**Palm-sized quadcopter with guarded propellers**

**Who and why**
- Children from 8 and first-time pilots, flying at home. They hit walls and furniture, and they drop it.
- Toy chains want a ready-to-fly craft that survives this and is easy to repair.

**Flight**
- Lift at full throttle: 1 N.
- Hover: 6 minutes on a charge, drawing at most 9 W.
- Control from our 2.4 GHz handset at 30 m.
- Nose and tail must be told apart in a dim room.

**Size**
- At most 170 x 170 x 40 mm, ready to fly.
- At most 50 g with battery.

**Knocks and safety**
- No propeller touches a flat wall, with the craft tilted up to 30 degrees.
- Nothing breaks in a 1.5 m fall on a hard floor.
- A blocked propeller loses power within 0.5 s.
- EN 71-1 applies.

**Must fit**
- Our stock flight battery: one 3.7 V, 300 mAh cell, 32 x 20 x 7 mm, 8 g, rated 9 A, with leads and a two-pole BT2.0 plug. It comes out for charging.

**Repair**
- Propellers and guard change by hand, without tools.

**Volume and cost**
- 200,000 a year.
- Factory cost: US$9 with battery, without handset.

**Maker**
- A toy maker with its own plastics moulding and hand assembly.
- The tool shop builds two-plate moulds, with side slides where needed.
- The line has hand presses, screwdrivers and soldering irons, but no plastic welding.

---

## What the brief comes to in numbers

I plan for 43 g, a weight of 0.42 N. Full lift of 1 N is then 2.4 times the weight. Each of four rotors gives 0.25 N at full throttle and 0.105 N in hover.

The cell holds 3.7 V x 0.3 Ah = 1.11 Wh. At 9 W that is 7.4 minutes, so 6 minutes uses 81% of it.

A 1.5 m fall brings 0.043 x 9.81 x 1.5 = 0.63 J, perhaps onto one corner. Falls and hands set the walls. Lift doesn't.

## Gears or direct drive

The cost aim rules out brushless motors, which need a three-phase controller each. A brushed coreless motor needs one transistor and one diode. The 7 x 16 mm size weighs 2.8 g, is rated 1.4 A, and gives 0.56 mN m per ampere less 0.07 of friction. I estimate that a 63 mm rotor needs 1.5 mN m at 17,500 rpm.

| Option | Result |
|---|---|
| 63 mm rotor, direct | (1.5 + 0.07) / 0.56 = 2.8 A, twice the rating |
| 45 mm rotor, direct | Needs 63/45 = 1.4 times the induced power, and saves only the gears' 10% |
| 73 mm rotor, geared, filling the 170 mm | 1.5 x 73/63 = 1.74 mN m, above the 1.69 that this motor and gear pair give at 1.4 A |
| **63 mm rotor, geared 21:8** | 1.26 A at full throttle |

In hover each motor needs 0.60 A at 2.24 V. If switching saved nothing, four would take 4 x 0.60 x 3.7 = 8.9 W, and board and lamps would bring that to 9.2 W, which is too much. So a diode across each motor carries its current between the pulses. With 0.4 V lost in the diode, the cell feeds the motor for (2.24 + 0.4) / (3.7 + 0.4) = 64% of the time. That makes 5.7 W, or about 6 W with board and lamps.

The rotors stand 100 mm apart on the diagonals. Neighbours are 70.7 mm apart, which leaves 7.7 mm between the tips.

## Keeping two axes 5.8 mm apart

Module 0.4 with 8 and 21 teeth puts the motor 5.8 mm inboard of its rotor. The pair runs with its centres 0.1 mm off either way. I could seat the motor in a separate leg, but then two mouldings and their joint would share that 0.1 mm. Instead the upper shell holds both the motor and the rotor's bushes. About 0.9 mm of plastic remains between the two bores, and one gear tooth fewer would take 0.2 mm of it.

- **Teeth:** a blocked motor draws 4.6 A and puts 5.9 mN m on the gear. On one tooth's tip that is 1.3 N x 0.88 mm on a root 0.47 mm thick and 1.4 mm wide, or 23 MPa. Acetal yields at about 60 MPa, so it carries that steady load. A sudden stop adds the armature's momentum, which I still have to work out for the teeth before release.
- **Bushes:** the mesh loads the upper bush with about 0.55 N, or 0.18 MPa at 1.35 m/s. That makes 0.24 MPa m/s, light duty for oiled bronze, which takes about 1.8.
- **Propeller:** it seats on the gear and the gear on a shoulder of the shaft, so a thumb's push goes into the upper bush. A flat drives it, and two crush ribs hold it with an estimated 20 N.
- **Cover:** open gears would draw in hair and carpet fibre. A rim on the shell therefore carries a glued cover over each pair, 0.4 mm clear of the pinion and with a gap of 0.3 mm round the propeller's hub.

## A rim that meets the wall first

| Guard | Verdict |
|---|---|
| Part of the shell | A broken rim scraps the airframe |
| Four separate rings | One corner's fixings take the whole blow |
| **One piece over all four rotors** | The rim spreads the blow, and it comes off as one |

The rim is 149.4 mm over its sides, with a band 3 mm high and 1.35 mm thick at its lower edge. In plan it clears the blades by 6.1 mm. Its top lies about 2 mm below the tips, yet a flat wall can't reach them until the craft tilts about 60 degrees.

Twelve plain pegs of 1.4 mm push into ears on the motor pods, at an estimated 12 N each. One round hole per pod locates the guard. The other two are slots that allow 0.2 mm of pitch error either way.

## Motor covers that are also legs

The motor cans end 6.7 mm above the floor, so their covers are nearly legs already. Each pod runs on down to a rubber foot and inward under the arm, where it covers the wires. It is clear, so a red lamp shows at each front arm and a blue one at each rear arm. One pod fits all four corners, which saves moulds. It snaps onto the motor sleeve, and the lower shell traps its tongue.

## The battery's bay

The cell slides in from the open tail into a bay about 21 mm wide. Its nose meets a foam pad on a cross wall and its tail a 0.7 mm lip. A moulded leaf presses it down. Its centre lies 4.1 mm behind the rotors' middle, which shifts the balance by 8 x 4.1 / 43 = 0.8 mm.

## Board, wires and aerial

The board hangs under the canopy on two screws. Four motors draw 5 A at full throttle, and the controller caps the sum at 7.2 A, within the plug's and the cell's 9 A. It reads the total current. When that runs above the trip for 0.2 s, it takes a rotor as blocked and stops all four.

At full throttle a blocked rotor draws 4.6 A in place of 1.26. Switching cuts both the motor's current and the time in which the cell feeds it, so a fixed trip at 0.8 A too much would miss a blocked rotor below √(0.8 / (4.6 - 1.26)) = 49% throttle. The trip is therefore half the difference, 1.7 A, times the square of the lowest throttle, and no turning rotor gets less than 30%. There the trip is 1.7 x 0.3² = 0.15 A. A blocked rotor then draws (0.3 x 3.7 - 0.7 x 0.4) / 0.8 x 0.3 = 0.31 A, which is at least 0.31 - 1.26 x 0.3² = 0.20 A too much. Whether one total reading is fine enough for that, and doesn't stop the craft for nothing in a hard turn, has to be tested.

A motor pair and a lamp pair run through a channel in each arm to soldered pads. The aerial is a 31 mm wire, a quarter wave at 2.4 GHz.

## Pieces, materials and moulds

| Piece | Material | Process | What it asks of the shape |
|---|---|---|---|
| Upper shell | ABS | injection moulded, painted | slides between the arms for the pod catches |
| Lower shell | ABS | injection moulded | floor windows that form bridge and leaf without slides |
| Guard | PP, to flex | injection moulded | straight pull, leaning band |
| Pod (4) | PC, clear and tough | injection moulded | a slide for each catch window |
| Foot (4) | rubber | press-moulded | blind bore from the top |
| Propellers A, B (2 + 2) | PA6 | injection moulded | gate under the hub |
| Rotor gear (4) | acetal | injection moulded | recess for the propeller's gate stub |
| Pinion (4) | PA6 | injection moulded | ring gate |
| Gear cover (4) | ABS | injection moulded | straight pull, a plug that centres it in the rim |
| Rotor shaft (4) | stainless steel 420 | headed, knurled, hardened, ground | head, shoulder and flat |
| Board | FR4 | etched, four layers | 33 x 19.2 x 0.8 mm |
| Aerial | phosphor bronze | bent, tinned | one bend |
| Foam pad | foam | die-cut | self-adhesive |

Bought: motors, bushes, lamps, battery, plug and socket, and five 1.4 x 5 screws.

## Assembly and repair

1. Press the bushes into the upper shell, push up the shafts, and press on the gears with each shaft head on an anvil.
2. Press pinions on motors and motors into sleeves. Clockwise motors drive anticlockwise propellers, and the reverse. Glue a cover over each pair of gears.
3. Glue in the lamps, screw up the board and solder the wires.
4. Snap on the pods, push on the feet, stick the foam pad in the lower shell, and fit the shell with three screws.
5. Push on guard and propellers, then slide in and plug in the battery.

Propellers, guard and battery come off by hand, the propellers before the guard, since its spokes lie under them. A motor needs the lower shell and its pod off, and a soldering iron.

## Check against the brief

| Target | Verdict |
|---|---|
| 170 x 170 x 40 mm | Met without the grilles: 149.4 x 149.4 x 36; whether the upper ones fit in the 4 mm left is to be checked |
| 50 g | To be weighed; 43 g expected, which leaves 7 g for grilles and guard catches |
| 1 N lift | To be tested; 4 x 0.25 N planned, with nothing to spare for the grilles. Each motor then needs 2.70 + 1.26 x 0.8 = 3.71 V, which a sagging cell can't give, so propeller and gear ratio must be worked out again for the voltage under load |
| 6 min hover, 9 W | To be tested; about 6 W worked out without the grilles |
| 30 m range | To be tested |
| Nose and tail told apart | Met from below, by red and blue lamps; from the side and above, where the arms cover them, to be tested |
| Flat wall at 30 degrees | Met, to about 60 degrees with the rim unbent; flex to be tested |
| 1.5 m fall | To be tested |
| Blocked propeller, 0.5 s | To be tested; set to 0.2 s, with a trip that falls with the throttle |
| EN 71-1 | Missed while fingers can reach the blades, over the rim or after a worn guard is lost; the rest to be tested |
| Stock battery | Met: about 0.5 mm free at each side, and a BT2.0 socket on the board |
| Repair without tools | Met in layout; grip forces to be tested |
| 200,000 a year | Served by moulded and headed pieces |
| US$9 | Not costed. Served by brushed motors, one pod mould and a guard without screws |

Weak spots, of which I accept only the last:
- The blades turn above the rim, so a finger or a thin edge can reach them over it. EN 71-1 is missed as long as a finger can. Each rotor needs a grille above and below, too close for a child's finger and removable by hand. It costs lift and weight, while full lift has nothing to spare and hover 3 W, so both must be worked out again with it.
- The guard holds by friction, and its pegs will wear. A lost guard bares the blades, so each pod needs a catch for it that fingers can release. That is missed so far. I have to work out where a hook can sit so that the guard still pulls straight from its mould, and what force holds in a fall yet yields to a child's fingers.
- There is no switch. The plug is pulled.

The model that follows still has open rotors and a guard held by friction. Both must change before I release it for children.

design.py (build123d, millimetres) builds the pieces and their assembly, and ends with product, the parts list, where each made piece names the folder of its shop programs. Its other words: bodies: what moves as one, the first standing still; joins: how the copies of a body hold; joints: a tree, each at 0 in the pose drawn; couples: gears, screws, belts and cables; cables: drawn only; order: each copy with the way it comes from, and how far; show: about six seconds of the product at work; limbs: a latch, tab or flap that bends as part of its piece; yearly: how many are made in a year; spec: the ratings, loads, sizes and flows of such a product; drives: what moves each axis; balances: it walks, flies, swims or balances. Part 1 of 2:

FILE: design.py
"""Palm-sized quadcopter with geared rotors and a one-piece propeller guard. The nose is toward -x."""
import functools
import math

from build123d import *


# ---------------------------------------------------------------- layout
# Along an arm, r runs outward from the middle and t across.
ARMS = {"front left": 225, "front right": 135, "rear right": 45, "rear left": 315}
HAND = {"front left": -1, "front right": 1, "rear right": -1, "rear left": 1}  # 1: anticlockwise from above
MOTOR_HAND = {arm: -hand for arm, hand in HAND.items()}  # the gears turn the sense round
MOTOR_LEADS = {-1: ("blue", "red"), 1: ("black", "white")}  # minus and plus of the clockwise and the anticlockwise motor
BLADE_ANGLE = {"front left": 121, "front right": 52, "rear right": 154, "rear left": 49}
ROTOR_R = 50
SEAM_Z = 23  # underside of the arms
WALL = 1.05
DRAFT = 1
SHUT_OFF = 3  # degrees, where steel closes on steel
BOTTOM = (Align.CENTER, Align.CENTER, Align.MIN)

# ---------------------------------------------------------------- drive
MODULE, PRESSURE_ANGLE = 0.4, 20
PINION_TEETH, GEAR_TEETH = 8, 21  # their centres leave a full wall between motor and bushes
# In modules: shift, addendum, dedendum, thinning. The pair still runs with its centres 0.1 off either way
PINION_TOOTH, GEAR_TOOTH = (0.35, 0.85, 1.35, 0.08), (-0.35, 1, 1.2, 0.25)
RATIO = GEAR_TEETH / PINION_TEETH
MOTOR_R = ROTOR_R - MODULE * (PINION_TEETH + GEAR_TEETH) / 2
MOTOR_D, MOTOR_L, MOTOR_Z = 7, 16, 22.7  # MOTOR_Z: the can's front face
MOTOR_SHAFT_D, MOTOR_SHAFT_OUT = 1, 3.5
MOTOR_NOSE_D, MOTOR_NOSE_H, MOTOR_CAP_IN = 2.5, 0.5, 0.4
GRIP = 0.1  # interference of the press fits, on the crests of a knurl or on flats and ribs that crush
CRUSH_W, CRUSH_PLAY, CRUSH_RAMP = 0.3, 0.04, 0.4  # a rib's width, the bore's play beside it, and the slope that leads onto it
GEAR_Z, GEAR_FACE = 24.1, 1.4  # GEAR_Z: the shaft's shoulder
GEAR_COLLAR_D, GEAR_SEAT_D, GEAR_COLLAR_H = 2.6, 2.2, 0.3  # a collar for the bush below, and one that seats the propeller
GEAR_RECESS_D, GEAR_RECESS_DEPTH = 4.5, 0.4  # round that seat: 0.7 of room for the vestige of the propeller's gate
GEAR_L = GEAR_FACE + 2 * GEAR_COLLAR_H
PINION_Z, PINION_FACE = 23.9, 2.3
BUSH_BORE, BUSH_D, BUSH_L, BUSH_PROUD, BUSH_GRIP, BUSH_RIB_W = 1.5, 2.5, 2, 0.1, 0.04, 0.5
JOURNAL_D = BUSH_BORE - 0.03
SHAFT_D, KNURL_L = 1.3, 1.8  # over the knurl in the gear
TIP_D, TIP_FLAT, TIP_CHAMFER, SHAFT_TOP_Z = 1.2, 0.45, 0.2, 30  # the propeller's D-shaped seat; TIP_FLAT: from the axis
SHAFT_HEAD_D, SHAFT_HEAD_H, END_PLAY = 2.4, 0.6, 0.3

# ---------------------------------------------------------------- upper shell
# Canopy sections: x, then the control points (y, z) of cheek, flank and shoulder, and the crown's z.
CANOPY_BASE_Z = 15
CANOPY = [
    (-23.9, (1.6, 17.0), (1.4, 17.7), (1.0, 18.3), 18.5),
    (-23.4, (3.9, 18.6), (3.6, 19.9), (2.8, 21.0), 21.3),
    (-22.2, (6.3, 19.6), (5.9, 21.4), (4.7, 22.9), 23.4),
    (-20.2, (8.6, 20.2), (8.1, 22.4), (6.6, 24.4), 25.0),
    (-17.4, (10.6, 20.9), (10.1, 23.4), (8.5, 25.8), 26.5),
    (-14.0, (11.8, 21.7), (11.2, 24.3), (9.8, 26.9), 27.9),
    (-10.0, (12.7, 22.3), (11.5, 24.6), (10.3, 28.0), 29.2),
    (-6.0, (14.4, 23.0), (11.1, 24.6), (10.4, 29.1), 30.2),
    (-2.0, (15.3, 23.9), (10.8, 24.9), (10.2, 30.0), 31.0),
    (2.0, (15.3, 24.2), (11.1, 25.4), (9.9, 30.4), 31.5),
    (6.0, (14.7, 24.3), (11.9, 26.2), (9.7, 30.5), 31.8),
    (10.0, (13.8, 24.2), (12.4, 26.8), (9.4, 30.3), 31.8),
    (15.0, (12.6, 23.8), (11.5, 26.6), (8.5, 29.8), 31.2),
    (20.0, (11.0, 23.2), (9.9, 25.9), (7.2, 28.6), 29.9),
    (25.0, (8.3, 22.7), (7.5, 25.0), (5.3, 27.1), 28.1),
    (29.0, (5.7, 22.2), (5.1, 24.0), (3.6, 25.6), 26.3),
    (31.8, (3.5, 21.6), (3.1, 23.1), (2.2, 24.3), 24.7),
    (33.6, (1.8, 20.6), (1.6, 21.7), (1.1, 22.5), 22.7),
]
NOSE_SEAM = [(-28, 20.1), (-18.2, 20.1), (-16.6, SEAM_Z)]  # x, z: the rim drops at the nose and at the cheeks
CHEEK_SEAM = [(-7.9, SEAM_Z), (-7.0, 21.6), (-3.2, 19.5), (6.5, SEAM_Z)]
# The V-groove in each side of the nose: a point on its root, and the ways in which its inner and outer face rise.
GROOVE = [
    ((-19.4, 8.1, 18.0), (-1.0, -0.25, 0.2), (0.55, 1, 0.0)),
    ((-19.1, 8.1, 20.8), (-1.0, -0.25, 0.3), (0.5, 1, 0.0)),
    ((-18.2, 8.0, 23.0), (-0.8, -0.25, 0.6), (0.35, 1, -0.1)),
    ((-16.4, 7.8, 24.9), (-0.6, -0.25, 0.8), (0.15, 1, -0.1)),
    ((-14.0, 7.6, 26.3), (-0.4, -0.25, 0.9), (0.0, 1, 0.0)),
    ((-11.0, 7.3, 27.8), (-0.3, -0.25, 1.0), (0.0, 1, 0.1)),
    ((-7.8, 7.0, 29.5), (-0.3, -0.25, 1.0), (0.0, 1, 0.2)),
]
VENT = [(-13.4, 7.7), (-12.8, 8.6), (-10.6, 7.5)]
ARM_FROM, ARM_HALF, ARM_EAVE_Z, ARM_RIDGE_Z, ARM_WALL = 9, 3.7, 24.7, 26.15, 1
CHANNEL = [(22, 1.6), (33, 3)]  # r, half width: the arm's walls thicken toward its root
# Motor head: z, then the control points (r, t) of half its outline. Its sides meet in a keel at the tip.
HEAD_RIM = [(40.1, 4.7), (43.9, 6.2), (50.1, 6.6), (54.5, 3.9)]
HEAD = [
    (SEAM_Z, [(33.6, 0), (33.6, 1.9), *HEAD_RIM, (56.9, 1.3), (57.7, 0)]),
    (24.4, [(34.8, 0), (34.8, 1.8), (40.3, 4.3), (44.3, 5.9), (50.1, 6.5), (54.4, 3.9), (56.5, 1.3), (57.4, 0)]),
    (25.3, [(37.2, 0), (37.2, 1.4), (40.8, 3.8), (44.6, 5.4), (50.1, 6.4), (54.2, 3.9), (55.9, 1.4), (56.6, 0)]),
    (25.8, [(40.6, 0), (40.6, 1.0), (42.0, 2.7), (45.2, 4.6), (50.2, 6.2), (54.0, 3.9), (55.4, 1.5), (55.7, 0)]),
]
WELL_Z, WELL_GEAR_D, WELL_PINION_D = 23.9, 9.6, 5.1
WELL_DRAFT, WELL_RIM, WELL_RIM_Z = 2, 0.6, 27.1  # the rim round both gears carries their cover
LID_T, LID_PLUG, LID_PLAY, LID_HOLE_D = 0.5, 0.5, 0.05, 4.6  # the gear cover's edge, the plug below it, and the hole for the propeller's hub
SLEEVE_Z, SLEEVE_D = 17.5, 8.8
PINION_HOLE_D, BEARING_BOSS_D, SHAFT_WAY_D = 4.7, 4.7, 2
SEAT_D, SEAT_DRAFT = 7.04, 0.8
# A catch on each side of the sleeve snaps into a window of the pod: r and t of its two ends, 0.4 beyond the pod's inner face.
CATCH = [(43.2, 4.9), (45.8, 5.4)]
CATCH_Z, CATCH_LAND, CATCH_RAMP, CATCH_PLAY = 19.1, 0.3, 0.65, 0.12  # CATCH_Z: its ledge
LAMP_R, LAMP_Z, LAMP_D, LAMP_L = 33.8, 23.85, 2, 3.5  # a plain round body
SADDLE_W, SADDLE_L = 3.4, 2.4
BOSS_D, PILOT_D, SCREW_D, SCREW_L, SCREW_HOLE_D = 3, 1.1, 1.4, 5, 1.7
SHELL_SCREWS = [(-17.5, 0), (0, -11.6), (0, 11.6)]
BOARD_SCREWS = [(-9.8, -3.4), (16.8, 3.6)]
CORED_Z = [25, 24.1, 24.1, 28.4, 29.3]  # the pilot holes end at the roof, so that it doesn't sink

# ---------------------------------------------------------------- lower shell
# z, x of the chin, control point (x, y) of the front corner, half width at the cheeks and at the tail.
BELLY = [
    (8.5, -16.8, (-15.6, 9.6), 12.2, 9.9),
    (9.2, -18.7, (-17.4, 10.7), 13.7, 11.1),
    (11.0, -20.8, (-18.0, 10.8), 14.4, 11.5),
    (14.0, -22.1, (-18.1, 10.9), 14.8, 11.6),
    (19.0, -23.0, (-18.2, 11.0), 15.2, 11.8),
    (24.0, -23.5, (-18.3, 11.1), 15.4, 11.9),
]
BELLY_WALL, BELLY_END_X = 1, 22.8
CORNER_R, BILGE_R = BELLY_WALL / 2, 1.2  # inside corners where two walls meet, and round the floor
TAIL_RELIEF = [(19.2, SEAM_Z), (21.2, 20.6)]  # x, z: the rim falls away under the tail
FLOOR_Z = BELLY[0][0] + BELLY_WALL
STUB_R, STUB_HALF, STUB_Z, STUB_ROOT_Z = 25, 3.55, 20.85, 20.4
STUB_BEVEL_L, STUB_BEVEL_H = 0.6, 0.4
BAY_HALF, BRIDGE_Z, BRIDGE_HALF, SCREW_WELL_D = 10.5, 18.5, 2.6, 3.1
BRIDGE_TOP_Z = BRIDGE_Z + BELLY_WALL
PILOT_RING_H = 0.8  # round the nose boss
BRIDGE_UNDER_Z = 18  # thicker over the cell, where it carries the leaf
# The cell lies between a padded cross wall and a lip, and a leaf of the bridge presses it on the floor
STOP_X, STOP_Z, LIP_H, LIP_HALF = -14.6, 17.5, 0.7, 6
LEAF_X, LEAF_END_X, LEAF_HALF, LEAF_T, LEAF_PRELOAD = 11, 15.5, 4.5, 1.1, 0.3  # LEAF_X: where it presses
GUIDE_ANGLE, GUIDE_L, GUIDE_W, GUIDE_Z = 14, 11, 5, 15  # a wedge leads the cell's corner past each leg of the bridge
# It is cored from above: z, and the pocket's corners (x, y)
GUIDE_POCKET = [(10.5, [(2.9, 11.7), (6.5, 12.6), (2.9, 13.0)]), (16, [(2.8, 11.6), (8.4, 13.0), (2.8, 13.8)])]
WINDOW_DRAFT = 4  # under the bridge
SILL_H, SILL_ANGLE = 0.45, 15  # a ramp leads its nose over the window under the bridge
FLOOR_SLOT_X, FLOOR_SLOT_W, FLOOR_SLOT_L = -10, 2, 12

# ---------------------------------------------------------------- pod and foot
POD = [
    (4.0, [(39.5, 0), (39.5, 1.3), (40.8, 3.2), (43.2, 4.1), (45.6, 4.1), (48.0, 3.1), (49.2, 1.2), (49.2, 0)]),
    (6.5, [(38.5, 0), (38.5, 1.4), (40.2, 3.6), (43.1, 4.8), (45.8, 4.8), (48.5, 3.5), (49.8, 1.3), (49.8, 0)]),
    (10.5, [(37.8, 0), (37.8, 1.5), (39.9, 3.9), (43.1, 5.2), (46.1, 5.2), (49.1, 3.7), (50.5, 1.3), (50.5, 0)]),
    (15.0, [(36.9, 0), (36.9, 1.8), (39.9, 4.1), (43.2, 5.6), (47.0, 5.7), (50.9, 3.7), (52.6, 1.3), (52.6, 0)]),
    (18.0, [(36.0, 0), (36.0, 2.1), (39.9, 4.3), (43.4, 5.8), (48.0, 6.1), (52.4, 3.8), (54.4, 1.2), (54.4, 0)]),
    (20.5, [(33.8, 0), (33.8, 2.4), (40.0, 4.5), (43.6, 6.0), (49.4, 6.3), (53.7, 3.8), (56.2, 1.2), (56.2, 0)]),
    (SEAM_Z, [(29.6, 0), (29.6, 2.6), *HEAD_RIM, (57.1, 1.2), (57.1, 0)]),
]
POD_SEAT_Z, POD_WELL_D, POD_PEG_D, WIRE_CHUTE_W = 11, 5, 1.4, 2.4
POD_GRIP = 0.05  # light, since polycarbonate cracks under a lasting hoop stress
BACKING_GAP = 0.3  # under the motor's end cap
COVER_T, COVER_HALF = 1.1, 3.35
TONGUE_R, TONGUE_HALF = 22, 1.9  # it lies between the stub's rounded corners
EARS = [(49.6, -8.1), (59.7, 0), (49.6, 8.1)]
EAR_D, EAR_Z, EAR_WEB = 3.6, 19.6, 1.6
EAR_WEB_Z = [21, 20, 21]
# The guard's plain pegs push past narrow ribs in each ear: about 12 N a peg, on or off
PEG_D, PEG_L, PEG_CHAMFER = 1.4, 3, 0.3
EAR_HOLE_L, EAR_LAND, EAR_RIB_W, EAR_RELIEF_D = 1.8, 1.3, 0.2, 1.6
# The outer ear's round hole locates the guard. The side ears have slots that point at it, and take 0.2 of pitch error either way
EAR_SLOT, EAR_RELIEF_SLOT, EAR_LEAD_IN = 0.4, 0.3, 0.2  # the slots' lengths between centres, and the chamfer at each mouth
SPIGOT_D, SPIGOT_L, FOOT_BORE_D = 3, 2.5, 2.6
FOOT = [(0, 3.2, 2.3), (0.7, 3.9, 3.0), (POD[0][0], 4.6, 3.6)]  # z, half length, half width

# ---------------------------------------------------------------- guard
LOBE_CENTRE_R, LOBE_R, WAIST_R = 48.7, 38.9, 8.5  # inner face of the band, at its lower edge
BAND_Z, BAND_H, BAND_T, BAND_LEAN = 27.5, 3, 1.35, 4
SPOKE_D, SPOKE_Z, SPOKE_END_Z, SPOKE_ANGLES = 1.5, 23.8, 21.1, (-88, 0, 88)
POST_TOP_W, POST_W, POST_KNEE_Z = 5.2, 4.4, 22.3
YOKE_W, YOKE_H, YOKE_BOW, PEG_HEAD_D, PEG_HEAD_H = 1.3, 1.3, (55.5, 4.7), 2.8, 2
BUMPER_ANGLE, BUMPER_T, BUMPER_H = 15, 1.2, 2.2
KNOB_D, KNOB_ANGLE = 1.6, 24  # ejector knobs behind each waist

# ---------------------------------------------------------------- propeller
# Along the span: distance, leading edge (y, z), trailing edge (y, z), thickness.
BLADE_ROOT = [(0, (2.9, 33.9), (-2.9, 33.9), 1.1), (3.4, (2.9, 34.2), (-3.2, 32.9), 1.0), (8.4, (2.9, 34.4), (-6.6, 31.1), 0.9)]
BLADE = [BLADE_ROOT[-1], (18, (2.9, 34.3), (-5.1, 31.9), 0.8), (26, (2.9, 34.2), (-3.9, 32.5), 0.7), (32, (2.9, 34.1), (-3.0, 32.9), 0.7)]
PROP_D, TIP_ROUND, BLADE_EDGE, CAMBER = 63, 3.2, 0.45, 0.05
HUB_D, HUB_CAP_D, HUB_TOP_Z, HUB_DIMPLE_D, HUB_DIMPLE_DEPTH = 4.1, 4.7, 36, 2.6, 2.5
HUB_Z = GEAR_Z + GEAR_L  # it seats on the gear, so that a thumb's push goes past the shaft into the upper bush
# The hub's D-shaped bore drives; two short ribs hold it with about 20 N, against 0.25 N of lift and the gear's 80 N
HUB_GRIP, HUB_LAND, HUB_END_ROOM = 0.08, 1.2, 0.5

# ---------------------------------------------------------------- electrics
BOARD_Z, BOARD_T = 22.8, 0.8
BOARD_OUTLINE = [(-12.5, 8.4), (-11.3, 9.6), (16, 9.6), (20.5, 7.6)]  # one side
# Wire pads under the board: x of the motor's and the lamp's pads (minus, plus)
WIRE_PAD_Y = 8
WIRE_PADS = {"front": {"motor": (-4.2, -6.2), "lamp": (-8.6, -10.2)}, "rear": {"motor": (6.2, 8.2), "lamp": (10.6, 12.2)}}
MOTOR_WIRE_D, LAMP_WIRE_D, CELL_WIRE_D = 0.5, 0.4, 1.2
AERIAL_AT, AERIAL_D, AERIAL_Z, AERIAL_BEND_R, AERIAL_RUN, AERIAL_TAIL = (-11.2, 0.6), 0.6, 26.8, 1.5, 27, 0.6
AERIAL_SLOPE = 6.1  # degrees: its tip springs against the roof, so that the rotors don't shake it
CELL_L, CELL_W, CELL_T, CELL_TAPE_L = 32, 20, 7, 3
TAB_L, TAB_W, TAB_T, TAB_RISE = 11, 8, 0.2, 1.1  # the end of its tape is a pull tab
FOAM_H, FOAM_W, FOAM_T, FOAM_CORNER, FOAM_SQUEEZE = 6, 17, 3, 0.8, 0.3  # the rest of its depth cushions a crash
CELL_X = STOP_X + FOAM_T - FOAM_SQUEEZE + CELL_L / 2
SOCKET_AT, SOCKET_PITCH, SOCKET_PIN_D, SOCKET_HOLE_D = (18.6, -4), 2, 1, 1.2  # pitch and pins of BT2.0
SOCKET_L, SOCKET_W, SOCKET_H, SOCKET_BACK = 7.6, 5.9, 4.8, 1.35
PLUG_L, PLUG_W, PLUG_H, PLUG_IN = 6.85, 4.6, 3.4, 4.3
PLUG_KEY, PLUG_PLAY, CONTACT_L, CONTACT_GRIP = 0.8, 0.1, 3.5, 0.01
SOCKET_MOUTH_X = SOCKET_AT[0] - SOCKET_BACK + SOCKET_L
PLUG_Z = BOARD_Z - SOCKET_H / 2


def tan(degrees):
    return math.tan(math.radians(degrees))


def on_arm(arm, r, t, z):
    """A point given along an arm, in the aircraft's frame."""
    return [round(v, 3) for v in Vector(r, t, z).rotate(Axis.Z, ARMS[arm])]


def at_arm(arm, r=0, z=0):
    return Rot(0, 0, ARMS[arm]) * Pos(r, 0, z)


def smooth(points):
    """A cubic curve that its control points guide."""
    spans = len(points) - 3
    return Edge.make_bspline(points, [0] * 3 + list(range(spans + 1)) + [spans] * 3, 3)


def inset(rows, wall):
    """Rows of (level, control points) moved inward by a wall; the solid lies left of the points' way."""
    moved = []
    for k, (level, points) in enumerate(rows):
        (low, before), (high, after) = rows[max(k - 1, 0)], rows[min(k + 1, len(rows) - 1)]
        row = []
        for i, point in enumerate(points):
            along = (Vector(points[min(i + 1, len(points) - 1)]) - Vector(points[max(i - 1, 0)])).normalized()
            inward = Vector(-along.Y, along.X)
            slope = (Vector(after[i]) - Vector(before[i])).dot(inward) / (high - low)
            shifted = Vector(point) + inward * wall * min(math.hypot(1, slope), 2.2)
            row.append((shifted.X, shifted.Y))
        moved.append((level, row))
    return moved


def eased(rows):
    """Twice the rows, with the corners between them cut: a loft through these doesn't ripple."""
    def mix(a, b, share):
        return a[0] + share * (b[0] - a[0]), [tuple(u + share * (v - u) for u, v in zip(p, q)) for p, q in zip(a[1], b[1])]

    between = [mix(a, b, share) for a, b in zip(rows, rows[1:]) for share in (0.25, 0.75)]
    return [rows[0], *between[1:-1], rows[-1]]


def plan_loft(rows):
    """A solid through level outlines, each given by the control points of its +y half."""
    sections = []
    for z, points in rows:
        halves = [smooth([(x, side * y, z) for x, y in points]) for side in (1, -1)]
        sections.append(Wire(halves))
    return Solid.make_loft(sections)


def plan_inset(rows, wall):
    return [(z, points[::-1]) for z, points in inset([(z, points[::-1]) for z, points in rows], wall)]


def cone(x, y, z, d, to_z, draft=DRAFT):
    """A round of diameter d at z that widens by its draft toward to_z."""
    way = Vector(0, 0, to_z - z)
    plane = Plane((x, y, z), z_dir=way)
    if not draft:
        return Solid.make_cylinder(d / 2, way.length, plane)
    return Solid.make_cone(d / 2, d / 2 + way.length * tan(draft), way.length, plane)


def block(x0, x1, y0, y1, z, to_z, draft=DRAFT):
    """A rectangle at z that widens by its draft toward to_z."""
    frames = []
    for level, more in ((z, 0), (to_z, abs(to_z - z) * tan(draft))):
        frames.append(Wire.make_polygon([(x0 - more, y0 - more, level), (x1 + more, y0 - more, level), (x1 + more, y1 + more, level), (x0 - more, y1 + more, level)]))
    return Solid.make_loft(frames, True)


def side_prism(points, half):
    """An outline in x and z, drawn out to both sides."""
    return Solid.extrude(Face(Wire.make_polygon([(x, -half, z) for x, z in points])), (0, 2 * half, 0))


def lead_in(x, y, z, d, way, size=0.2):
    """The chamfer at the mouth of a hole that runs up (1) or down (-1) from z."""
    return Solid.make_cone(d / 2 + size, d / 2 - size, 2 * size, Plane((x, y, z), z_dir=(0, 0, way)))


def on_all_arms(*solids):
    return [at_arm(arm) * solid for arm in ARMS for solid in solids]


# ---------------------------------------------------------------- upper shell
@functools.cache
def canopy(wall=0):
    rows = []
    for x, cheek, flank, shoulder, crown in CANOPY:
        skirt = [(cheek[0] + 0.45, CANOPY_BASE_Z), (cheek[0] + 0.2, (CANOPY_BASE_Z + 2 * cheek[1]) / 3)]
        half = [*skirt, cheek, flank, shoulder, (shoulder[0] / 2, crown)]
        rows.append((x, half + [(-y, z) for y, z in half[::-1]]))
    if wall:
        rows = inset(rows, wall)[2:-1]
    sections = []
    for x, points in rows:
        arch = smooth([(x, y, z) for y, z in points])
        sections.append(Wire([arch, Edge.make_line(arch @ 1, arch @ 0)]))
    return Solid.make_loft(sections)


def nose_groove(side, wall=0):
    sections = []
    for root, inner, outer in GROOVE:
        root = Vector(root) + Vector(0.5, -0.85, -0.85) * wall
        corners = [root, root + Vector(inner) * 4, root + Vector(outer) * 4.5]
        sections.append(Wire.make_polygon([(p.X, side * p.Y, p.Z) for p in corners]))
    return Solid.make_loft(sections)


def vent(side):
    with BuildPart() as pin:
        with BuildSketch(Plane.XY.offset(24.5)):
            Polygon(*[(x, side * y) for x, y in VENT][::side], align=None)
        extrude(amount=7, taper=-DRAFT)
    return pin.part


def arm_bar(wall, to_r):
    """The arm's section, a low gable, from inside the canopy to to_r."""
    foot = SEAM_Z - bool(wall)
    half, eave, ridge = ARM_HALF - wall, ARM_EAVE_Z - 0.7 * wall, ARM_RIDGE_Z - 1.07 * wall
    gable = [(half, foot), (half - 0.15, eave), (0, ridge), (0.15 - half, eave), (-half, foot)]
    start = ARM_FROM - bool(wall)
    return Solid.extrude(Face(Wire.make_polygon([(start, t, z) for t, z in gable])), (to_r - start, 0, 0))


@functools.cache
def under_seam():
    """All that lies below the seam between the two shells."""
    between_arms = Rot(0, 0, 135) * block(ARM_HALF + 0.5, 30, ARM_HALF + 0.5, 30, 20, 24, SHUT_OFF)
    with BuildPart() as below:
        add(block(-70, 70, -70, 70, SEAM_Z, -10, 0))
        add(side_prism([*NOSE_SEAM, (NOSE_SEAM[0][0] - 1, SEAM_Z)], 30) & between_arms, mode=Mode.SUBTRACT)
        add(side_prism(CHEEK_SEAM, 30) & block(-15, 15, -20, 20, 18, 24, 15), mode=Mode.SUBTRACT)
    return below.part


def arm_channel(wall=ARM_WALL):
    end = MOTOR_R - SLEEVE_D / 2 - 0.2 + (ARM_WALL - wall) / 2
    rows = [(0, CHANNEL[0][1]), *CHANNEL, (ROTOR_R, CHANNEL[1][1])]
    plans = []
    for z in (SEAM_Z - 2, SEAM_Z + 4):
        more = ARM_WALL - wall + (SEAM_Z - z) * tan(SHUT_OFF)
        plans.append(Wire.make_polygon([(r, side * (half + more), z) for side in (1, -1) for r, half in rows[::side]]))
    return arm_bar(wall, MOTOR_R) & side_prism([(0, SEAM_Z - 2), (end + 0.3, SEAM_Z - 2), (end - 0.6, SEAM_Z + 4), (0, SEAM_Z + 4)], 5) & Solid.make_loft(plans, True)


@functools.cache
def canopy_room(wall=WALL):
    with BuildPart() as room:
        add(canopy(wall))
        add([nose_groove(side, wall) for side in (1, -1)], mode=Mode.SUBTRACT)
    return room.part


def motor_seat(floor, mouth, grip=GRIP):
    """A bore with four flats that crush on the can toward its floor."""
    half = (MOTOR_D - grip) / 2
    return Pos(MOTOR_R, 0) * (cone(0, 0, floor, SEAT_D, mouth, SEAT_DRAFT) & Rot(0, 0, 45) * block(-half, half, -half, half, floor, mouth, SEAT_DRAFT))


def crush_bore(d, grip, mouth, land, floor, width=CRUSH_W):
    """A bore that clears a pin of diameter d, but for three ribs, one of them on +x, that grip it from land to floor."""
    slope = math.degrees(math.atan2((grip + CRUSH_PLAY) / 2, CRUSH_RAMP))
    crests = [cone(0, 0, land, d - grip, floor, 0), cone(0, 0, land, d - grip, mouth, slope)]
    ribs = [Rot(0, 0, angle) * block(d / 4, d, -width / 2, width / 2, floor, mouth, 0) - crests for angle in (0, 120, 240)]
    return cone(0, 0, mouth, d + CRUSH_PLAY, floor, 0) - ribs


def slot(length, z, d, to_z, draft=DRAFT):
    """A slot along x, d wide at z and length between its centres, that widens by its draft toward to_z."""
    with BuildPart() as room:
        with BuildSketch(Plane.XY.offset(z)):
            SlotCenterToCenter(length, d)
        extrude(amount=to_z - z, taper=-draft)
    return room.part


def crush_slot(d, grip, mouth, land, floor, length, width):
    """A slot along x that clears a pin of diameter d, but for a flat rib on each side that grips it anywhere along its length."""
    slope, half = math.degrees(math.atan2((grip + CRUSH_PLAY) / 2, CRUSH_RAMP)), (d - grip) / 2
    crests = [block(-d, d, -half, half, land, floor, 0), block(-d, d, -half, half, land, mouth, slope)]
    ribs = block(-(length + width) / 2, (length + width) / 2, -d, d, floor, mouth, 0) - crests
    return slot(length, mouth, d + CRUSH_PLAY, floor, 0) - ribs


def catch(side):
    """Its ramp spreads the pod's wall, which springs back over the ledge. A fingernail at the pod's rim frees it."""
    root = SLEEVE_D / 2 - 0.5
    ends = [[(root, SLEEVE_Z), (tip - CATCH_RAMP, SLEEVE_Z), (tip, CATCH_Z - CATCH_LAND), (tip, CATCH_Z), (root, CATCH_Z)] for r, tip in CATCH]
    return Solid.make_loft([Wire.make_polygon([(r, side * t, z) for t, z in end]) for (r, tip), end in zip(CATCH, ends)], True)


def catch_window(side, to_t=7):
    """Through the pod's wall; it widens outward."""
    frames, start = [], SLEEVE_D / 2 - 0.3
    for t in (start, to_t):
        more = CATCH_PLAY + (t - SLEEVE_D / 2) * tan(SHUT_OFF)
        inner, outer, low, high = CATCH[0][0] - more, CATCH[1][0] + more, SLEEVE_Z + CATCH_PLAY - more, CATCH_Z + more
        frames.append(Wire.make_polygon([(inner, side * t, low), (outer, side * t, low), (outer, side * t, high), (inner, side * t, high)]))
    return Solid.make_loft(frames, True)


def drive_outline(out, z):
    """The line of the well's floor round gear and pinion, moved outward."""
    tangent = math.degrees(math.acos((WELL_GEAR_D - WELL_PINION_D) / 2 / (ROTOR_R - MOTOR_R)))
    gear, pinion = WELL_GEAR_D / 2 + out, WELL_PINION_D / 2 + out
    flank = [Vector(r, 0, z) + Vector(-radius, 0).rotate(Axis.Z, tangent) for r, radius in ((ROTOR_R, gear), (MOTOR_R, pinion))]
    other = [Vector(p.X, -p.Y, z) for p in flank]
    return Wire([Edge.make_three_point_arc(flank[0], (ROTOR_R + gear, 0, z), other[0]), Edge.make_line(other[0], other[1]),
                 Edge.make_three_point_arc(other[1], (MOTOR_R - pinion, 0, z), flank[1]), Edge.make_line(flank[1], flank[0])])


def drive_prism(*levels):
    return Solid.make_loft([drive_outline(out, z) for out, z in levels], True)


@functools.cache
def motor_head():
    """An arm with its head: gear well above, motor sleeve and bearing boss below."""
    with BuildPart() as head:
        add(arm_bar(0, MOTOR_R))
        add(plan_loft(HEAD))
        rim_root = SEAM_Z + 0.2
        add(drive_prism((WELL_RIM + (WELL_RIM_Z - rim_root) * tan(DRAFT), rim_root), (WELL_RIM, WELL_RIM_Z)))
        add([cone(MOTOR_R, 0, SLEEVE_Z, SLEEVE_D, SEAM_Z), cone(ROTOR_R, 0, SLEEVE_Z, BEARING_BOSS_D, SEAM_Z)])
        add([catch(side) for side in (1, -1)])
        add(drive_prism((0, WELL_Z), (4 * tan(WELL_DRAFT), WELL_Z + 4)), mode=Mode.SUBTRACT)
        add(motor_seat(MOTOR_Z, SLEEVE_Z), mode=Mode.SUBTRACT)
        add(cone(MOTOR_R, 0, WELL_Z, PINION_HOLE_D, MOTOR_Z), mode=Mode.SUBTRACT)
        seat = BUSH_L - BUSH_PROUD
        add(cone(ROTOR_R, 0, WELL_Z, SHAFT_WAY_D, SLEEVE_Z), mode=Mode.SUBTRACT)
        # No rib of a bush's seat lies on the wall toward the motor
        for mouth, way in ((SLEEVE_Z, 1), (WELL_Z, -1)):
            bore = crush_bore(BUSH_D, BUSH_GRIP, mouth, mouth + way * (CRUSH_RAMP + 0.15), mouth + way * seat, BUSH_RIB_W)
            add([Pos(ROTOR_R, 0) * bore, lead_in(ROTOR_R, 0, mouth, BUSH_D, way, 0.12)], mode=Mode.SUBTRACT)
    return head.part


def lamp_saddle():
    """Under the arm's roof; a dab of glue holds the lamp in it."""
    with BuildPart() as saddle:
        add(block(LAMP_R, LAMP_R + SADDLE_L, -SADDLE_W / 2, SADDLE_W / 2, LAMP_Z, ARM_EAVE_Z + 0.4, 2))
        with Locations((LAMP_R, 0, LAMP_Z)):
            Cylinder(LAMP_D / 2 + 0.02, 3 * SADDLE_L, rotation=(0, 90, 0), mode=Mode.SUBTRACT)
    return saddle.part


@functools.cache
def make_upper_shell():
    with BuildPart() as shell:
        add(canopy())
        add([nose_groove(side) for side in (1, -1)], mode=Mode.SUBTRACT)
        add(under_seam(), mode=Mode.SUBTRACT)
        add(on_all_arms(motor_head()))
        add(canopy_room(), mode=Mode.SUBTRACT)
        add(on_all_arms(arm_channel()), mode=Mode.SUBTRACT)
        add(on_all_arms(lamp_saddle()))
        add([vent(side) for side in (1, -1)], mode=Mode.SUBTRACT)
        # Bosses for the lower shell and the board
        feet = [BRIDGE_TOP_Z] * len(SHELL_SCREWS) + [BOARD_Z + BOARD_T] * len(BOARD_SCREWS)
        for (x, y), z, end in zip(SHELL_SCREWS + BOARD_SCREWS, feet, CORED_Z):
            add(cone(x, y, z, BOSS_D, 33) & canopy(WALL / 2))
            add([cone(x, y, z, PILOT_D + 0.06, end, -SEAT_DRAFT), lead_in(x, y, z, PILOT_D, 1)], mode=Mode.SUBTRACT)
    return shell.part


# ---------------------------------------------------------------- lower shell
@functools.cache
def belly(wall=0):
    """The tub, or with a wall the room in it; it is open at the tail for the cell."""
    rows = []
    for z, chin, corner, cheek, tail in BELLY:
        front = [(chin, 0), (chin, 0.42 * corner[1]), corner, (-10, tail + 0.5)]
        rows.append((z, front + [(-3, cheek), (5, cheek), (13, tail + 0.8), (18, tail), (28, tail), (32, tail), (32, 0)]))
    rows = eased(eased(rows))
    if wall:
        rows = plan_inset(rows, wall)
    lean = 10 * tan(SHUT_OFF)
    tub = plan_loft(rows) - side_prism([(BELLY_END_X - lean, 5), (BELLY_END_X + lean, 25), (40, 25), (40, 5)], 20)
    return tub - block(-40, 40, -20, 20, BELLY[0][0] + wall, 0, 0) if wall else tub


def belly_room():
    with BuildPart() as room:
        add(belly(BELLY_WALL))
        fillet(room.faces().sort_by(Axis.Z)[0].edges().sort_by(Axis.X)[:-1], BILGE_R)
    return room.part


def stub(wall=0):
    """The trough under an arm's root, which takes the pod's tongue."""
    sections = []
    for r, z in ((ARM_FROM + 3 - wall, STUB_ROOT_Z), (STUB_R + wall / 10, STUB_Z)):
        top, half, lean = SEAM_Z + 0.5, STUB_HALF - wall, 0.2 * bool(wall)
        sections.append(Wire.make_polygon([(r + lean, half, top), (r, half - 0.2, z + wall), (r, 0.2 - half, z + wall), (r + lean, -half, top)]))
    bevel = [(STUB_R - 2 * STUB_BEVEL_L, STUB_Z - STUB_BEVEL_H), (STUB_R + STUB_BEVEL_L, STUB_Z + 2 * STUB_BEVEL_H), (STUB_R + STUB_BEVEL_L, STUB_Z - STUB_BEVEL_H)]
    trough = Solid.make_loft(sections, True)
    return trough if wall else trough - side_prism(bevel, 2 * STUB_HALF)


def stub_room():
    with BuildPart() as room:
        add(stub(BELLY_WALL))
        fillet(room.faces().sort_by(Axis.Z)[0].edges().sort_by(SortBy.LENGTH)[-2:], CORNER_R)
    return room.part


def guide_pocket(side):
    with BuildPart() as pocket:
        for z, corners in GUIDE_POCKET:
            with BuildSketch(Plane.XY.offset(z)) as outline:
                Polygon(*[(x, side * y) for x, y in corners][::side], align=None)
                fillet(outline.vertices(), CORNER_R)
        loft(ruled=True)
        fillet(pocket.edges().group_by(Axis.Z)[0], CORNER_R / 2)
    return pocket.part


def under_leaf(root_z=BRIDGE_UNDER_Z, rise=0):
    """What lies below the leaf's underside, or so much higher. It is drawn as moulded, dipping into the cell's room."""
    low = FLOOR_Z + CELL_T - LEAF_PRELOAD + rise
    line = [(0, root_z), (BRIDGE_HALF, root_z), (LEAF_X - 0.8, low), (LEAF_X + 0.8, low), (LEAF_END_X + 1, BRIDGE_Z + rise)]
    return side_prism([*line, (LEAF_END_X + 1, 4), (0, 4)], 2 * LEAF_HALF)


def floor_windows():
    """What rises through the floor: under the bridge, under the leaf (where a thumb reaches the cell), the cooling slot and the screws' wells."""
    window = block(-BRIDGE_HALF - 0.1, BRIDGE_HALF + 0.1, -BAY_HALF, BAY_HALF, BRIDGE_UNDER_Z, 5, WINDOW_DRAFT)
    thumb = block(1, LEAF_END_X + 0.1, -LEAF_HALF - 0.1, LEAF_HALF + 0.1, BRIDGE_TOP_Z, 5, SHUT_OFF) & under_leaf()
    slot = block(FLOOR_SLOT_X - FLOOR_SLOT_W / 2, FLOOR_SLOT_X + FLOOR_SLOT_W / 2, -FLOOR_SLOT_L / 2, FLOOR_SLOT_L / 2, FLOOR_Z, 5, SHUT_OFF)
    wells = [cone(x, y, BRIDGE_Z, SCREW_WELL_D, 5, 0.6) for x, y in SHELL_SCREWS]
    throats = [block(-SCREW_WELL_D / 2 + 0.05, SCREW_WELL_D / 2 - 0.05, *sorted((y, y - math.copysign(SCREW_WELL_D / 2 + 0.2, y))), BRIDGE_Z, 5, 0.6) for x, y in SHELL_SCREWS[1:]]
    return [window, thumb, *throats, slot, *wells]


def tail_relief():
    return side_prism([*TAIL_RELIEF, (BELLY_END_X + 1, TAIL_RELIEF[1][1]), (BELLY_END_X + 1.5, SEAM_Z)], 14) & block(0, 30, -12.3, 12.3, 20, 24, 10)


@functools.cache
def make_lower_shell():
    nose_x, cell_back, base = SHELL_SCREWS[0][0], CELL_X + CELL_L / 2, FLOOR_Z - 0.3
    within = belly(BELLY_WALL / 2)
    # The bridge with its guides and its leaf, the nose boss, the cross wall and the lip
    bridge = block(-BRIDGE_HALF, BRIDGE_HALF, -16, 16, BRIDGE_TOP_Z, base)
    guides = [Pos(BRIDGE_HALF - 0.5, side * (BAY_HALF + 0.1)) * Rot(0, 0, side * GUIDE_ANGLE) * block(0, GUIDE_L, *sorted((0, side * GUIDE_W)), GUIDE_Z, base, 0.6) for side in (1, -1)]
    leaf = block(1, LEAF_END_X, -LEAF_HALF, LEAF_HALF, BRIDGE_TOP_Z + 1, FLOOR_Z + CELL_T / 2) & under_leaf(BRIDGE_TOP_Z, LEAF_T)
    boss = cone(nose_x, 0, BRIDGE_TOP_Z + PILOT_RING_H, SCREW_WELL_D + 2 * BELLY_WALL, base, 0.6)
    cross_wall = block(STOP_X - BELLY_WALL, STOP_X - 0.05, -14, 14, STOP_Z, base, 0.6)
    lip = [(cell_back - 0.3, base), (cell_back + LIP_H, FLOOR_Z + LIP_H), (cell_back + LIP_H + 0.3, FLOOR_Z + LIP_H), (BELLY_END_X - 0.3, FLOOR_Z + 0.1), (BELLY_END_X - 0.3, base)]
    with BuildPart() as shell:
        add(belly())
        add(on_all_arms(stub()))
        fillet(shell.edges(Select.NEW).filter_by_position(Axis.Z, 0, SEAM_Z), CORNER_R)
        add(belly_room(), mode=Mode.SUBTRACT)
        add(on_all_arms(stub_room()), mode=Mode.SUBTRACT)
        add([fitting & within for fitting in (bridge, *guides)])
        fillet(shell.edges(Select.NEW), CORNER_R)
        add([guide_pocket(side) for side in (1, -1)], mode=Mode.SUBTRACT)
        add(under_seam(), mode=Mode.INTERSECT)
        add([fitting & within for fitting in (boss, cross_wall)])
        fillet(shell.edges(Select.NEW), CORNER_R)
        add([leaf, side_prism(lip, LIP_HALF) & within])
        # The floor turns down, in its full thickness, toward the window under the bridge
        edge, run = -BRIDGE_HALF - 0.5, SILL_H / tan(SILL_ANGLE)
        sill = side_prism([(edge, FLOOR_Z - SILL_H), (edge, FLOOR_Z + SILL_H), (edge - 2 * run, FLOOR_Z + SILL_H)], BAY_HALF)
        add(Pos(0, 0, -BELLY_WALL) * sill)
        for window in (sill, *floor_windows(), tail_relief()):
            add(window, mode=Mode.SUBTRACT)
        add(cone(nose_x, 0, BRIDGE_TOP_Z, BOSS_D + 0.1, BRIDGE_TOP_Z + PILOT_RING_H, 10), mode=Mode.SUBTRACT)
        add([cone(x, y, BRIDGE_Z, SCREW_HOLE_D, BRIDGE_TOP_Z, 0) for x, y in SHELL_SCREWS], mode=Mode.SUBTRACT)
    return shell.part


# ---------------------------------------------------------------- pod and foot
def pod_room():
    return plan_loft(plan_inset(POD, WALL)) & block(0, 70, -10, 10, POD_SEAT_Z, SEAM_Z + 1, 0)


@functools.cache
def make_pod():
    """In the frame of its arm."""
    floor, cap = POD[0][0] + WALL, MOTOR_Z - MOTOR_L + MOTOR_CAP_IN - BACKING_GAP
    with BuildPart() as pod:
        add(plan_loft(POD))
        add(block(STUB_R + 0.3, 40, 0.1 - COVER_HALF, COVER_HALF - 0.1, SEAM_Z - COVER_T, SEAM_Z, 5))
        add(block(TONGUE_R, STUB_R + 1, -TONGUE_HALF, TONGUE_HALF, SEAM_Z - COVER_T, SEAM_Z, 5))
        for (r, t), web_z in zip(EARS, EAR_WEB_Z):
            ear = cone(r, t, EAR_Z, EAR_D - 0.1, SEAM_Z)
            add(ear.fillet(0.3, ear.edges().group_by(Axis.Z)[0]))
            reach = Vector(r - EARS[0][0], t)
            add(Pos(EARS[0][0], 0) * Rot(0, 0, math.degrees(math.atan2(reach.Y, reach.X))) * block(4, reach.length, -EAR_WEB / 2, EAR_WEB / 2, web_z, SEAM_Z))
        add(cone(MOTOR_R, 0, POD[0][0], SPIGOT_D, POD[0][0] - SPIGOT_L, 0))
        chamfer(pod.edges().group_by(Axis.Z)[0], 0.3)
        add(pod_room(), mode=Mode.SUBTRACT)
        # The motor's seat, a chute for its leads, and the peg that backs its end cap
        add(motor_seat(MOTOR_Z - MOTOR_L - BACKING_GAP - 0.1, POD_SEAT_Z, POD_GRIP), mode=Mode.SUBTRACT)
        add(cone(MOTOR_R, 0, floor, POD_WELL_D, cap), mode=Mode.SUBTRACT)
        add(side_prism([(40.5, floor), (MOTOR_R, floor), (MOTOR_R, POD_SEAT_Z), (39.3, POD_SEAT_Z), (39.7, cap)], WIRE_CHUTE_W / 2), mode=Mode.SUBTRACT)
        add(cone(MOTOR_R, 0, cap, POD_PEG_D, floor))
        add([catch_window(side) for side in (1, -1)], mode=Mode.SUBTRACT)
        ledge = SEAM_Z - EAR_HOLE_L
        grip = (PEG_D, GRIP, SEAM_Z, ledge + EAR_LAND, ledge)
        hole = [crush_bore(*grip, EAR_RIB_W), lead_in(0, 0, SEAM_Z, PEG_D, -1, EAR_LEAD_IN), cone(0, 0, ledge, EAR_RELIEF_D, EAR_Z)]
        long_hole = [crush_slot(*grip, EAR_SLOT, EAR_RIB_W), slot(EAR_SLOT, SEAM_Z - 2 * EAR_LEAD_IN, PEG_D - 2 * EAR_LEAD_IN, SEAM_Z, 45), slot(EAR_RELIEF_SLOT, ledge, EAR_RELIEF_D, EAR_Z)]
        add([Pos(*EARS[1]) * room for room in hole], mode=Mode.SUBTRACT)
        for r, t in EARS[::2]:
            toward = math.degrees(math.atan2(EARS[1][1] - t, EARS[1][0] - r))
            add([Pos(r, t) * Rot(0, 0, toward) * room for room in long_hole], mode=Mode.SUBTRACT)
    return pod.part


@functools.cache
def make_foot():
    with BuildPart() as foot:
        for z, half_length, half_width in FOOT:
            with BuildSketch(Plane.XY.offset(z)):
                Ellipse(half_length, half_width)
        loft(ruled=True)
        with Locations((0, 0, FOOT[-1][0])):
            Hole(FOOT_BORE_D / 2, SPIGOT_L + 0.3)
    return foot.part


# ---------------------------------------------------------------- guard
LOBE_AT = LOBE_CENTRE_R / math.sqrt(2)
WAIST_AT = LOBE_AT + math.sqrt((LOBE_R + WAIST_R) ** 2 - LOBE_AT ** 2)


def guard_outline(out, z):
    """The line of the band's inner face, moved outward."""
    edges = []
    for quarter in range(4):
        lobe, waists = Vector(LOBE_AT, LOBE_AT, z), [Vector(WAIST_AT, 0, z), Vector(0, WAIST_AT, z)]
        start, end = (lobe + (waist - lobe).normalized() * (LOBE_R + out) for waist in waists)
        arcs = [Edge.make_three_point_arc(start, lobe + Vector(1, 1).normalized() * (LOBE_R + out), end),
                Edge.make_three_point_arc(end, waists[1] - Vector(0, WAIST_R - out), (-end.X, end.Y, z))]
        edges += [arc.rotate(Axis.Z, 90 * quarter) for arc in arcs]
    return Wire(edges)


def guard_prism(*levels):
    return Solid.make_loft([guard_outline(out, z) for out, z in levels], True)


@functools.cache
def guard_inside():
    """The room within the band, whose leaning face the posts continue."""
    return guard_prism(*[((z - BAND_Z) * tan(BAND_LEAN), z) for z in (SPOKE_END_Z - 3, BAND_Z + BAND_H + 1)])


def spoke_end(angle):
    return Vector(LOBE_CENTRE_R, 0, SPOKE_END_Z) + Vector(LOBE_R + 0.1, 0).rotate(Axis.Z, angle)


def guard_post(depth=2):
    """Hangs from the band and takes a spoke's end; its origin is the lobe's centre."""
    with BuildPart() as post:
        faces = []
        for z, half in ((SPOKE_END_Z - SPOKE_D / 2 - 0.1, 0.5), (POST_KNEE_Z, POST_W / 2), (BAND_Z, POST_TOP_W / 2)):
            back = LOBE_R + BAND_T - 0.2 - (BAND_Z - z) * tan(BAND_LEAN)
            faces.append(Face(Wire.make_polygon([(back - depth, -half, z), (back, -half, z), (back, half, z), (back - depth, half, z)])))
        loft(faces, ruled=True)
    return post.part


def guard_peg():
    with BuildPart() as peg:
        with Locations((0, 0, -PEG_L)):
            Cylinder(PEG_D / 2, PEG_L, align=BOTTOM)
        chamfer(peg.edges().group_by(Axis.Z)[0], PEG_CHAMFER)
    return peg.part


def at_posts(solid):
    return [at_arm(arm, LOBE_CENTRE_R) * Rot(0, 0, angle) * solid for arm in ARMS for angle in SPOKE_ANGLES]


@functools.cache
def make_guard():
    top = BAND_Z + BAND_H
    with BuildPart() as bumper:
        with BuildSketch(Plane.XY.offset(BAND_Z)):
            with BuildLine(mode=Mode.PRIVATE) as arc:
                CenterArc((LOBE_CENTRE_R, 0), LOBE_R + BAND_T + 0.2, -BUMPER_ANGLE / 2, BUMPER_ANGLE)
            SlotArc(arc.edges()[0], 2 * (BUMPER_T - 0.2))
        extrude(amount=BUMPER_H, dir=(0, 0, 1))
    knobs = [Vector(WAIST_AT, 0) - Vector(WAIST_R - BAND_T - 0.1, 0).rotate(Axis.Z, side * KNOB_ANGLE) for side in (1, -1)]
    with BuildPart() as spider:
        for (r, t), angle in zip(EARS, SPOKE_ANGLES):
            start = Vector(r, t, SPOKE_Z)
            way = spoke_end(angle) - start
            add(Solid.make_cylinder(SPOKE_D / 2, way.length, Plane(start, x_dir=way.cross(Vector(0, 0, 1)).cross(way), z_dir=way)))
        with BuildSketch(Plane.XY.offset(SEAM_Z)):
            for side in (1, -1):
                with BuildLine(mode=Mode.PRIVATE) as bow:
                    ThreePointArc((EARS[2][0], side * EARS[2][1]), (YOKE_BOW[0], side * YOKE_BOW[1]), EARS[1])
                SlotArc(bow.edges()[0], YOKE_W)
        extrude(amount=YOKE_H, dir=(0, 0, 1))
        for r, t in EARS:
            head = cone(r, t, SPOKE_Z, PEG_HEAD_D, SEAM_Z + PEG_HEAD_H, 0)
            add([head.fillet(0.5, head.edges().group_by(Axis.Z)[-1]), cone(r, t, SPOKE_Z, PEG_HEAD_D, SEAM_Z, -DRAFT)])
        add([Pos(r, t, SEAM_Z) * guard_peg() for r, t in EARS])
    with BuildPart() as guard:
        add(guard_prism((BAND_T, BAND_Z), (BAND_T - 0.05, top - 0.35), (BAND_T - 0.3, top)))
        add(at_posts(guard_post()))
        add(on_all_arms(bumper.part))
        add([Rot(0, 0, 90 * quarter) * cone(p.X, p.Y, BAND_Z + BUMPER_H, KNOB_D, BAND_Z) for quarter in range(4) for p in knobs])
        add(guard_inside(), mode=Mode.SUBTRACT)
        add(on_all_arms(spider.part))
    return guard.part


# ---------------------------------------------------------------- propeller
def blade_middle(lead, trail):
    """The crest of the camber line, which flattens toward the hub."""
    return (lead + trail) / 2 + Vector(0, 0, CAMBER * (lead.Y - trail.Y) * min(lead.X / BLADE_ROOT[-1][0], 1))


def blade_section(span, lead, trail, thick):
    """A thin cambered section with blunt edges."""
    lead, trail = Vector(span, *lead), Vector(span, *trail)
    edges = []
    for side in (1, -1):
        land, crest = Vector(0, 0, side * BLADE_EDGE / 2), blade_middle(lead, trail) + Vector(0, 0, side * thick / 2)
        first, last = (lead + land, trail + land)[::side]
        edges += [Edge.make_bezier(first, crest * 2 - (first + last) / 2, last), Edge.make_line(last, last - land * 2)]
    return Wire(edges)


@functools.cache
def make_propeller_b():
    """Turns anticlockwise from above."""
    with BuildPart() as blade:
        add(Solid.make_loft([blade_section(*row) for row in BLADE_ROOT], True))
        add(Solid.make_loft([blade_section(*row) for row in BLADE]))
        with BuildSketch(Plane.XY.offset(HUB_Z)) as plan:
            with Locations((0, BLADE[0][1][0] + 0.05)):
                Rectangle(PROP_D / 2 - 0.15, 12, align=(Align.MIN, Align.MAX))
            fillet(plan.vertices().group_by(Axis.X)[-1].sort_by(Axis.Y)[-1], TIP_ROUND)
        extrude(amount=HUB_TOP_Z - HUB_Z, mode=Mode.INTERSECT)
    with BuildPart() as propeller:
        with PolarLocations(0, 2):
            add(blade.part)
        deck = BLADE_ROOT[0][1][1]
        add([cone(0, 0, HUB_Z, HUB_D - 0.1, deck, 0.6), cone(0, 0, HUB_TOP_Z, HUB_CAP_D - 0.3, deck, 4)])
        fillet(propeller.edges().group_by(Axis.Z)[-1], 0.6)
        add(cone(0, 0, HUB_TOP_Z - HUB_DIMPLE_DEPTH, HUB_DIMPLE_D - 0.2, HUB_TOP_Z, 2), mode=Mode.SUBTRACT)
        bore = crush_bore(TIP_D, HUB_GRIP, HUB_Z, SHAFT_TOP_Z - TIP_CHAMFER - HUB_LAND, SHAFT_TOP_Z + HUB_END_ROOM)
        add([bore & block(-TIP_D, TIP_FLAT, -TIP_D, TIP_D, HUB_Z, HUB_TOP_Z, 0), lead_in(0, 0, HUB_Z, TIP_D, 1)], mode=Mode.SUBTRACT)
    return propeller.part


@functools.cache
def make_propeller_a():
    """Turns clockwise from above."""
    with BuildPart() as propeller:
        add(make_propeller_b())
        mirror(about=Plane.XZ, mode=Mode.REPLACE)
    return propeller.part


# ---------------------------------------------------------------- drive
def involute_teeth(count, shift, addendum, dedendum, thinning):
    """A spur gear's outline with one tooth on +x."""
    pitch, angle = MODULE * count / 2, math.radians(PRESSURE_ANGLE)
    base, tip, root = pitch * math.cos(angle), pitch + MODULE * (addendum + shift), pitch - MODULE * (dedendum - shift)

    def flank(r, side, tooth):
        roll = math.acos(min(base / r, 1))
        half = (math.pi / 2 + 2 * shift * math.tan(angle) - thinning) / count + math.tan(angle) - angle - math.tan(roll) + roll
        return Vector(r, 0).rotate(Axis.Z, 360 * tooth / count + side * math.degrees(half))

    radii = [root + (tip - root) * k / 4 for k in range(5)]
    with BuildSketch() as outline:
        with BuildLine():
            for tooth in range(count):
                Spline([flank(r, -1, tooth) for r in radii])
                RadiusArc(flank(tip, -1, tooth), flank(tip, 1, tooth), -tip)
                Spline([flank(r, 1, tooth) for r in radii[::-1]])
                RadiusArc(flank(root, 1, tooth), flank(root, -1, tooth + 1), -root)
        make_face()
    return outline.sketch

@functools.cache
def make_rotor_gear():
    with BuildPart() as gear:
        extrude(Pos(0, 0, GEAR_COLLAR_H) * involute_teeth(GEAR_TEETH, *GEAR_TOOTH), GEAR_FACE, dir=(0, 0, 1))
        Cylinder(GEAR_COLLAR_D / 2, GEAR_COLLAR_H, align=BOTTOM)
        floor = GEAR_COLLAR_H + GEAR_FACE - GEAR_RECESS_DEPTH
        with Locations((0, 0, floor)):
            Cylinder(GEAR_RECESS_D / 2, GEAR_RECESS_DEPTH, align=BOTTOM, mode=Mode.SUBTRACT)
            Cylinder(GEAR_SEAT_D / 2, GEAR_L - floor, align=BOTTOM)
        fillet(gear.edges().filter_by(GeomType.CIRCLE).filter_by_position(Axis.Z, floor - 0.1, floor + 0.1), GEAR_RECESS_DEPTH / 2)
        Hole((SHAFT_D - GRIP) / 2)
    return gear.part


@functools.cache
def make_pinion():
    with BuildPart() as pinion:
        extrude(involute_teeth(PINION_TEETH, *PINION_TOOTH), PINION_FACE, dir=(0, 0, 1))
        Hole(MOTOR_SHAFT_D / 2)
    return pinion.part


@functools.cache
def make_gear_cover():
    """In the frame of its arm. Its plug centres it in the well's mouth, and its edge is glued on the rim."""
    under, top = WELL_RIM_Z - LID_PLUG, WELL_RIM_Z + LID_T
    with BuildPart() as cover:
        add(drive_prism((WELL_RIM, WELL_RIM_Z), (WELL_RIM - 0.05, top)))
        add(drive_prism(*[((z - WELL_Z) * tan(WELL_DRAFT) - LID_PLAY, z) for z in (under, WELL_RIM_Z + LID_T / 2)]))
        add(cone(ROTOR_R, 0, under, LID_HOLE_D, top), mode=Mode.SUBTRACT)
    return cover.part


SHAFT_HEAD_Z = SLEEVE_Z - BUSH_PROUD - END_PLAY + GEAR_Z - WELL_Z - BUSH_PROUD  # the face that takes the lift


def shaft_profile(journal_d=JOURNAL_D, tip_d=TIP_D):
    """Radius and height, from the head's end to the tip."""
    bottom, head, journal, seat, tip = SHAFT_HEAD_Z - SHAFT_HEAD_H, SHAFT_HEAD_D / 2, journal_d / 2, SHAFT_D / 2, tip_d / 2
    end = TIP_D / 2 - TIP_CHAMFER
    return [(0, bottom), (head - 0.15, bottom), (head, bottom + 0.15), (head, SHAFT_HEAD_Z), (journal, SHAFT_HEAD_Z), (journal, GEAR_Z), (seat, GEAR_Z),
            (seat, GEAR_Z + KNURL_L - 0.1), (tip, GEAR_Z + KNURL_L), (tip, SHAFT_TOP_Z - tip + end), (end, SHAFT_TOP_Z), (0, SHAFT_TOP_Z)]


@functools.cache
def make_rotor_shaft():
    """Headed and hardened. The gear is pressed over a straight knurl onto a square shoulder; a ground flat drives the propeller."""
    with BuildPart() as shaft:
        with BuildSketch(Plane.XZ):
            Polygon(*shaft_profile(), align=None)
        revolve(axis=Axis.Z)
        add(block(TIP_FLAT, TIP_D, -TIP_D, TIP_D, GEAR_Z + KNURL_L, SHAFT_TOP_Z, 0), mode=Mode.SUBTRACT)
    return shaft.part


@functools.cache
def make_bush():
    with BuildPart() as bush:
        Cylinder(BUSH_D / 2, BUSH_L, align=BOTTOM)
        Hole(BUSH_BORE / 2)
        chamfer(bush.edges().filter_by(GeomType.CIRCLE), 0.08)
    return bush.part


@functools.cache
def make_motor_can():
    with BuildPart() as can:
        with Locations((0, 0, -MOTOR_L)):
            Cylinder(MOTOR_D / 2, MOTOR_L, align=BOTTOM)
            fillet(can.edges().group_by(Axis.Z)[-1], 0.4)
            Cylinder(MOTOR_D / 2 - 0.5, MOTOR_CAP_IN, align=BOTTOM, mode=Mode.SUBTRACT)  # the end cap lies inside the rim
        Cylinder(MOTOR_NOSE_D / 2, MOTOR_NOSE_H, align=BOTTOM)
        with Locations((0, 0, MOTOR_NOSE_H)):
            Hole(MOTOR_SHAFT_D / 2 + 0.03, MOTOR_L - 1.5)
    return can.part


@functools.cache
def make_motor_shaft():
    """The motor is ordered with a straight knurl under the pinion; it is drawn as a band over its crests"""
    with BuildPart() as shaft:
        with Locations((0, 0, 3 - MOTOR_L)):
            Cylinder(MOTOR_SHAFT_D / 2, MOTOR_L - 3 + MOTOR_SHAFT_OUT, align=BOTTOM)
        chamfer(shaft.edges().group_by(Axis.Z)[-1], 0.1)
        with Locations((0, 0, PINION_Z - MOTOR_Z + 0.2)):
            Cylinder((MOTOR_SHAFT_D + GRIP) / 2, PINION_FACE - 0.5, align=BOTTOM)
    return shaft.part


# ---------------------------------------------------------------- electrics and fasteners
SOCKET_PINS = [(SOCKET_AT[0], SOCKET_AT[1] + side * SOCKET_PITCH / 2) for side in (1, -1)]  # plus, minus
BOARD_CORNERS = BOARD_OUTLINE[::-1] + [(x, -y) for x, y in BOARD_OUTLINE]
AERIAL_HOLE_D = AERIAL_D + 0.2


def make_flight_board():
    with BuildPart() as board:
        with BuildSketch():
            Polygon(*BOARD_CORNERS, align=None)
            for places, d in ((BOARD_SCREWS, SCREW_HOLE_D), (SOCKET_PINS, SOCKET_HOLE_D), ([AERIAL_AT], AERIAL_HOLE_D)):
                with Locations(*places):
                    Circle(d / 2, mode=Mode.SUBTRACT)
        extrude(amount=BOARD_T)
    return board.part


def make_aerial():
    """A quarter wave at 2.4 GHz; it starts at its soldered end."""
    rise, slope = AERIAL_Z - BOARD_Z + AERIAL_TAIL, math.radians(AERIAL_SLOPE)
    with BuildPart() as aerial:
        with BuildLine(Plane.XZ):
            FilletPolyline((0, 0), (0, rise), (AERIAL_RUN * math.cos(slope), rise + AERIAL_RUN * math.sin(slope)), radius=AERIAL_BEND_R)
        with BuildSketch():
            Circle(AERIAL_D / 2)
        sweep()
    return aerial.part
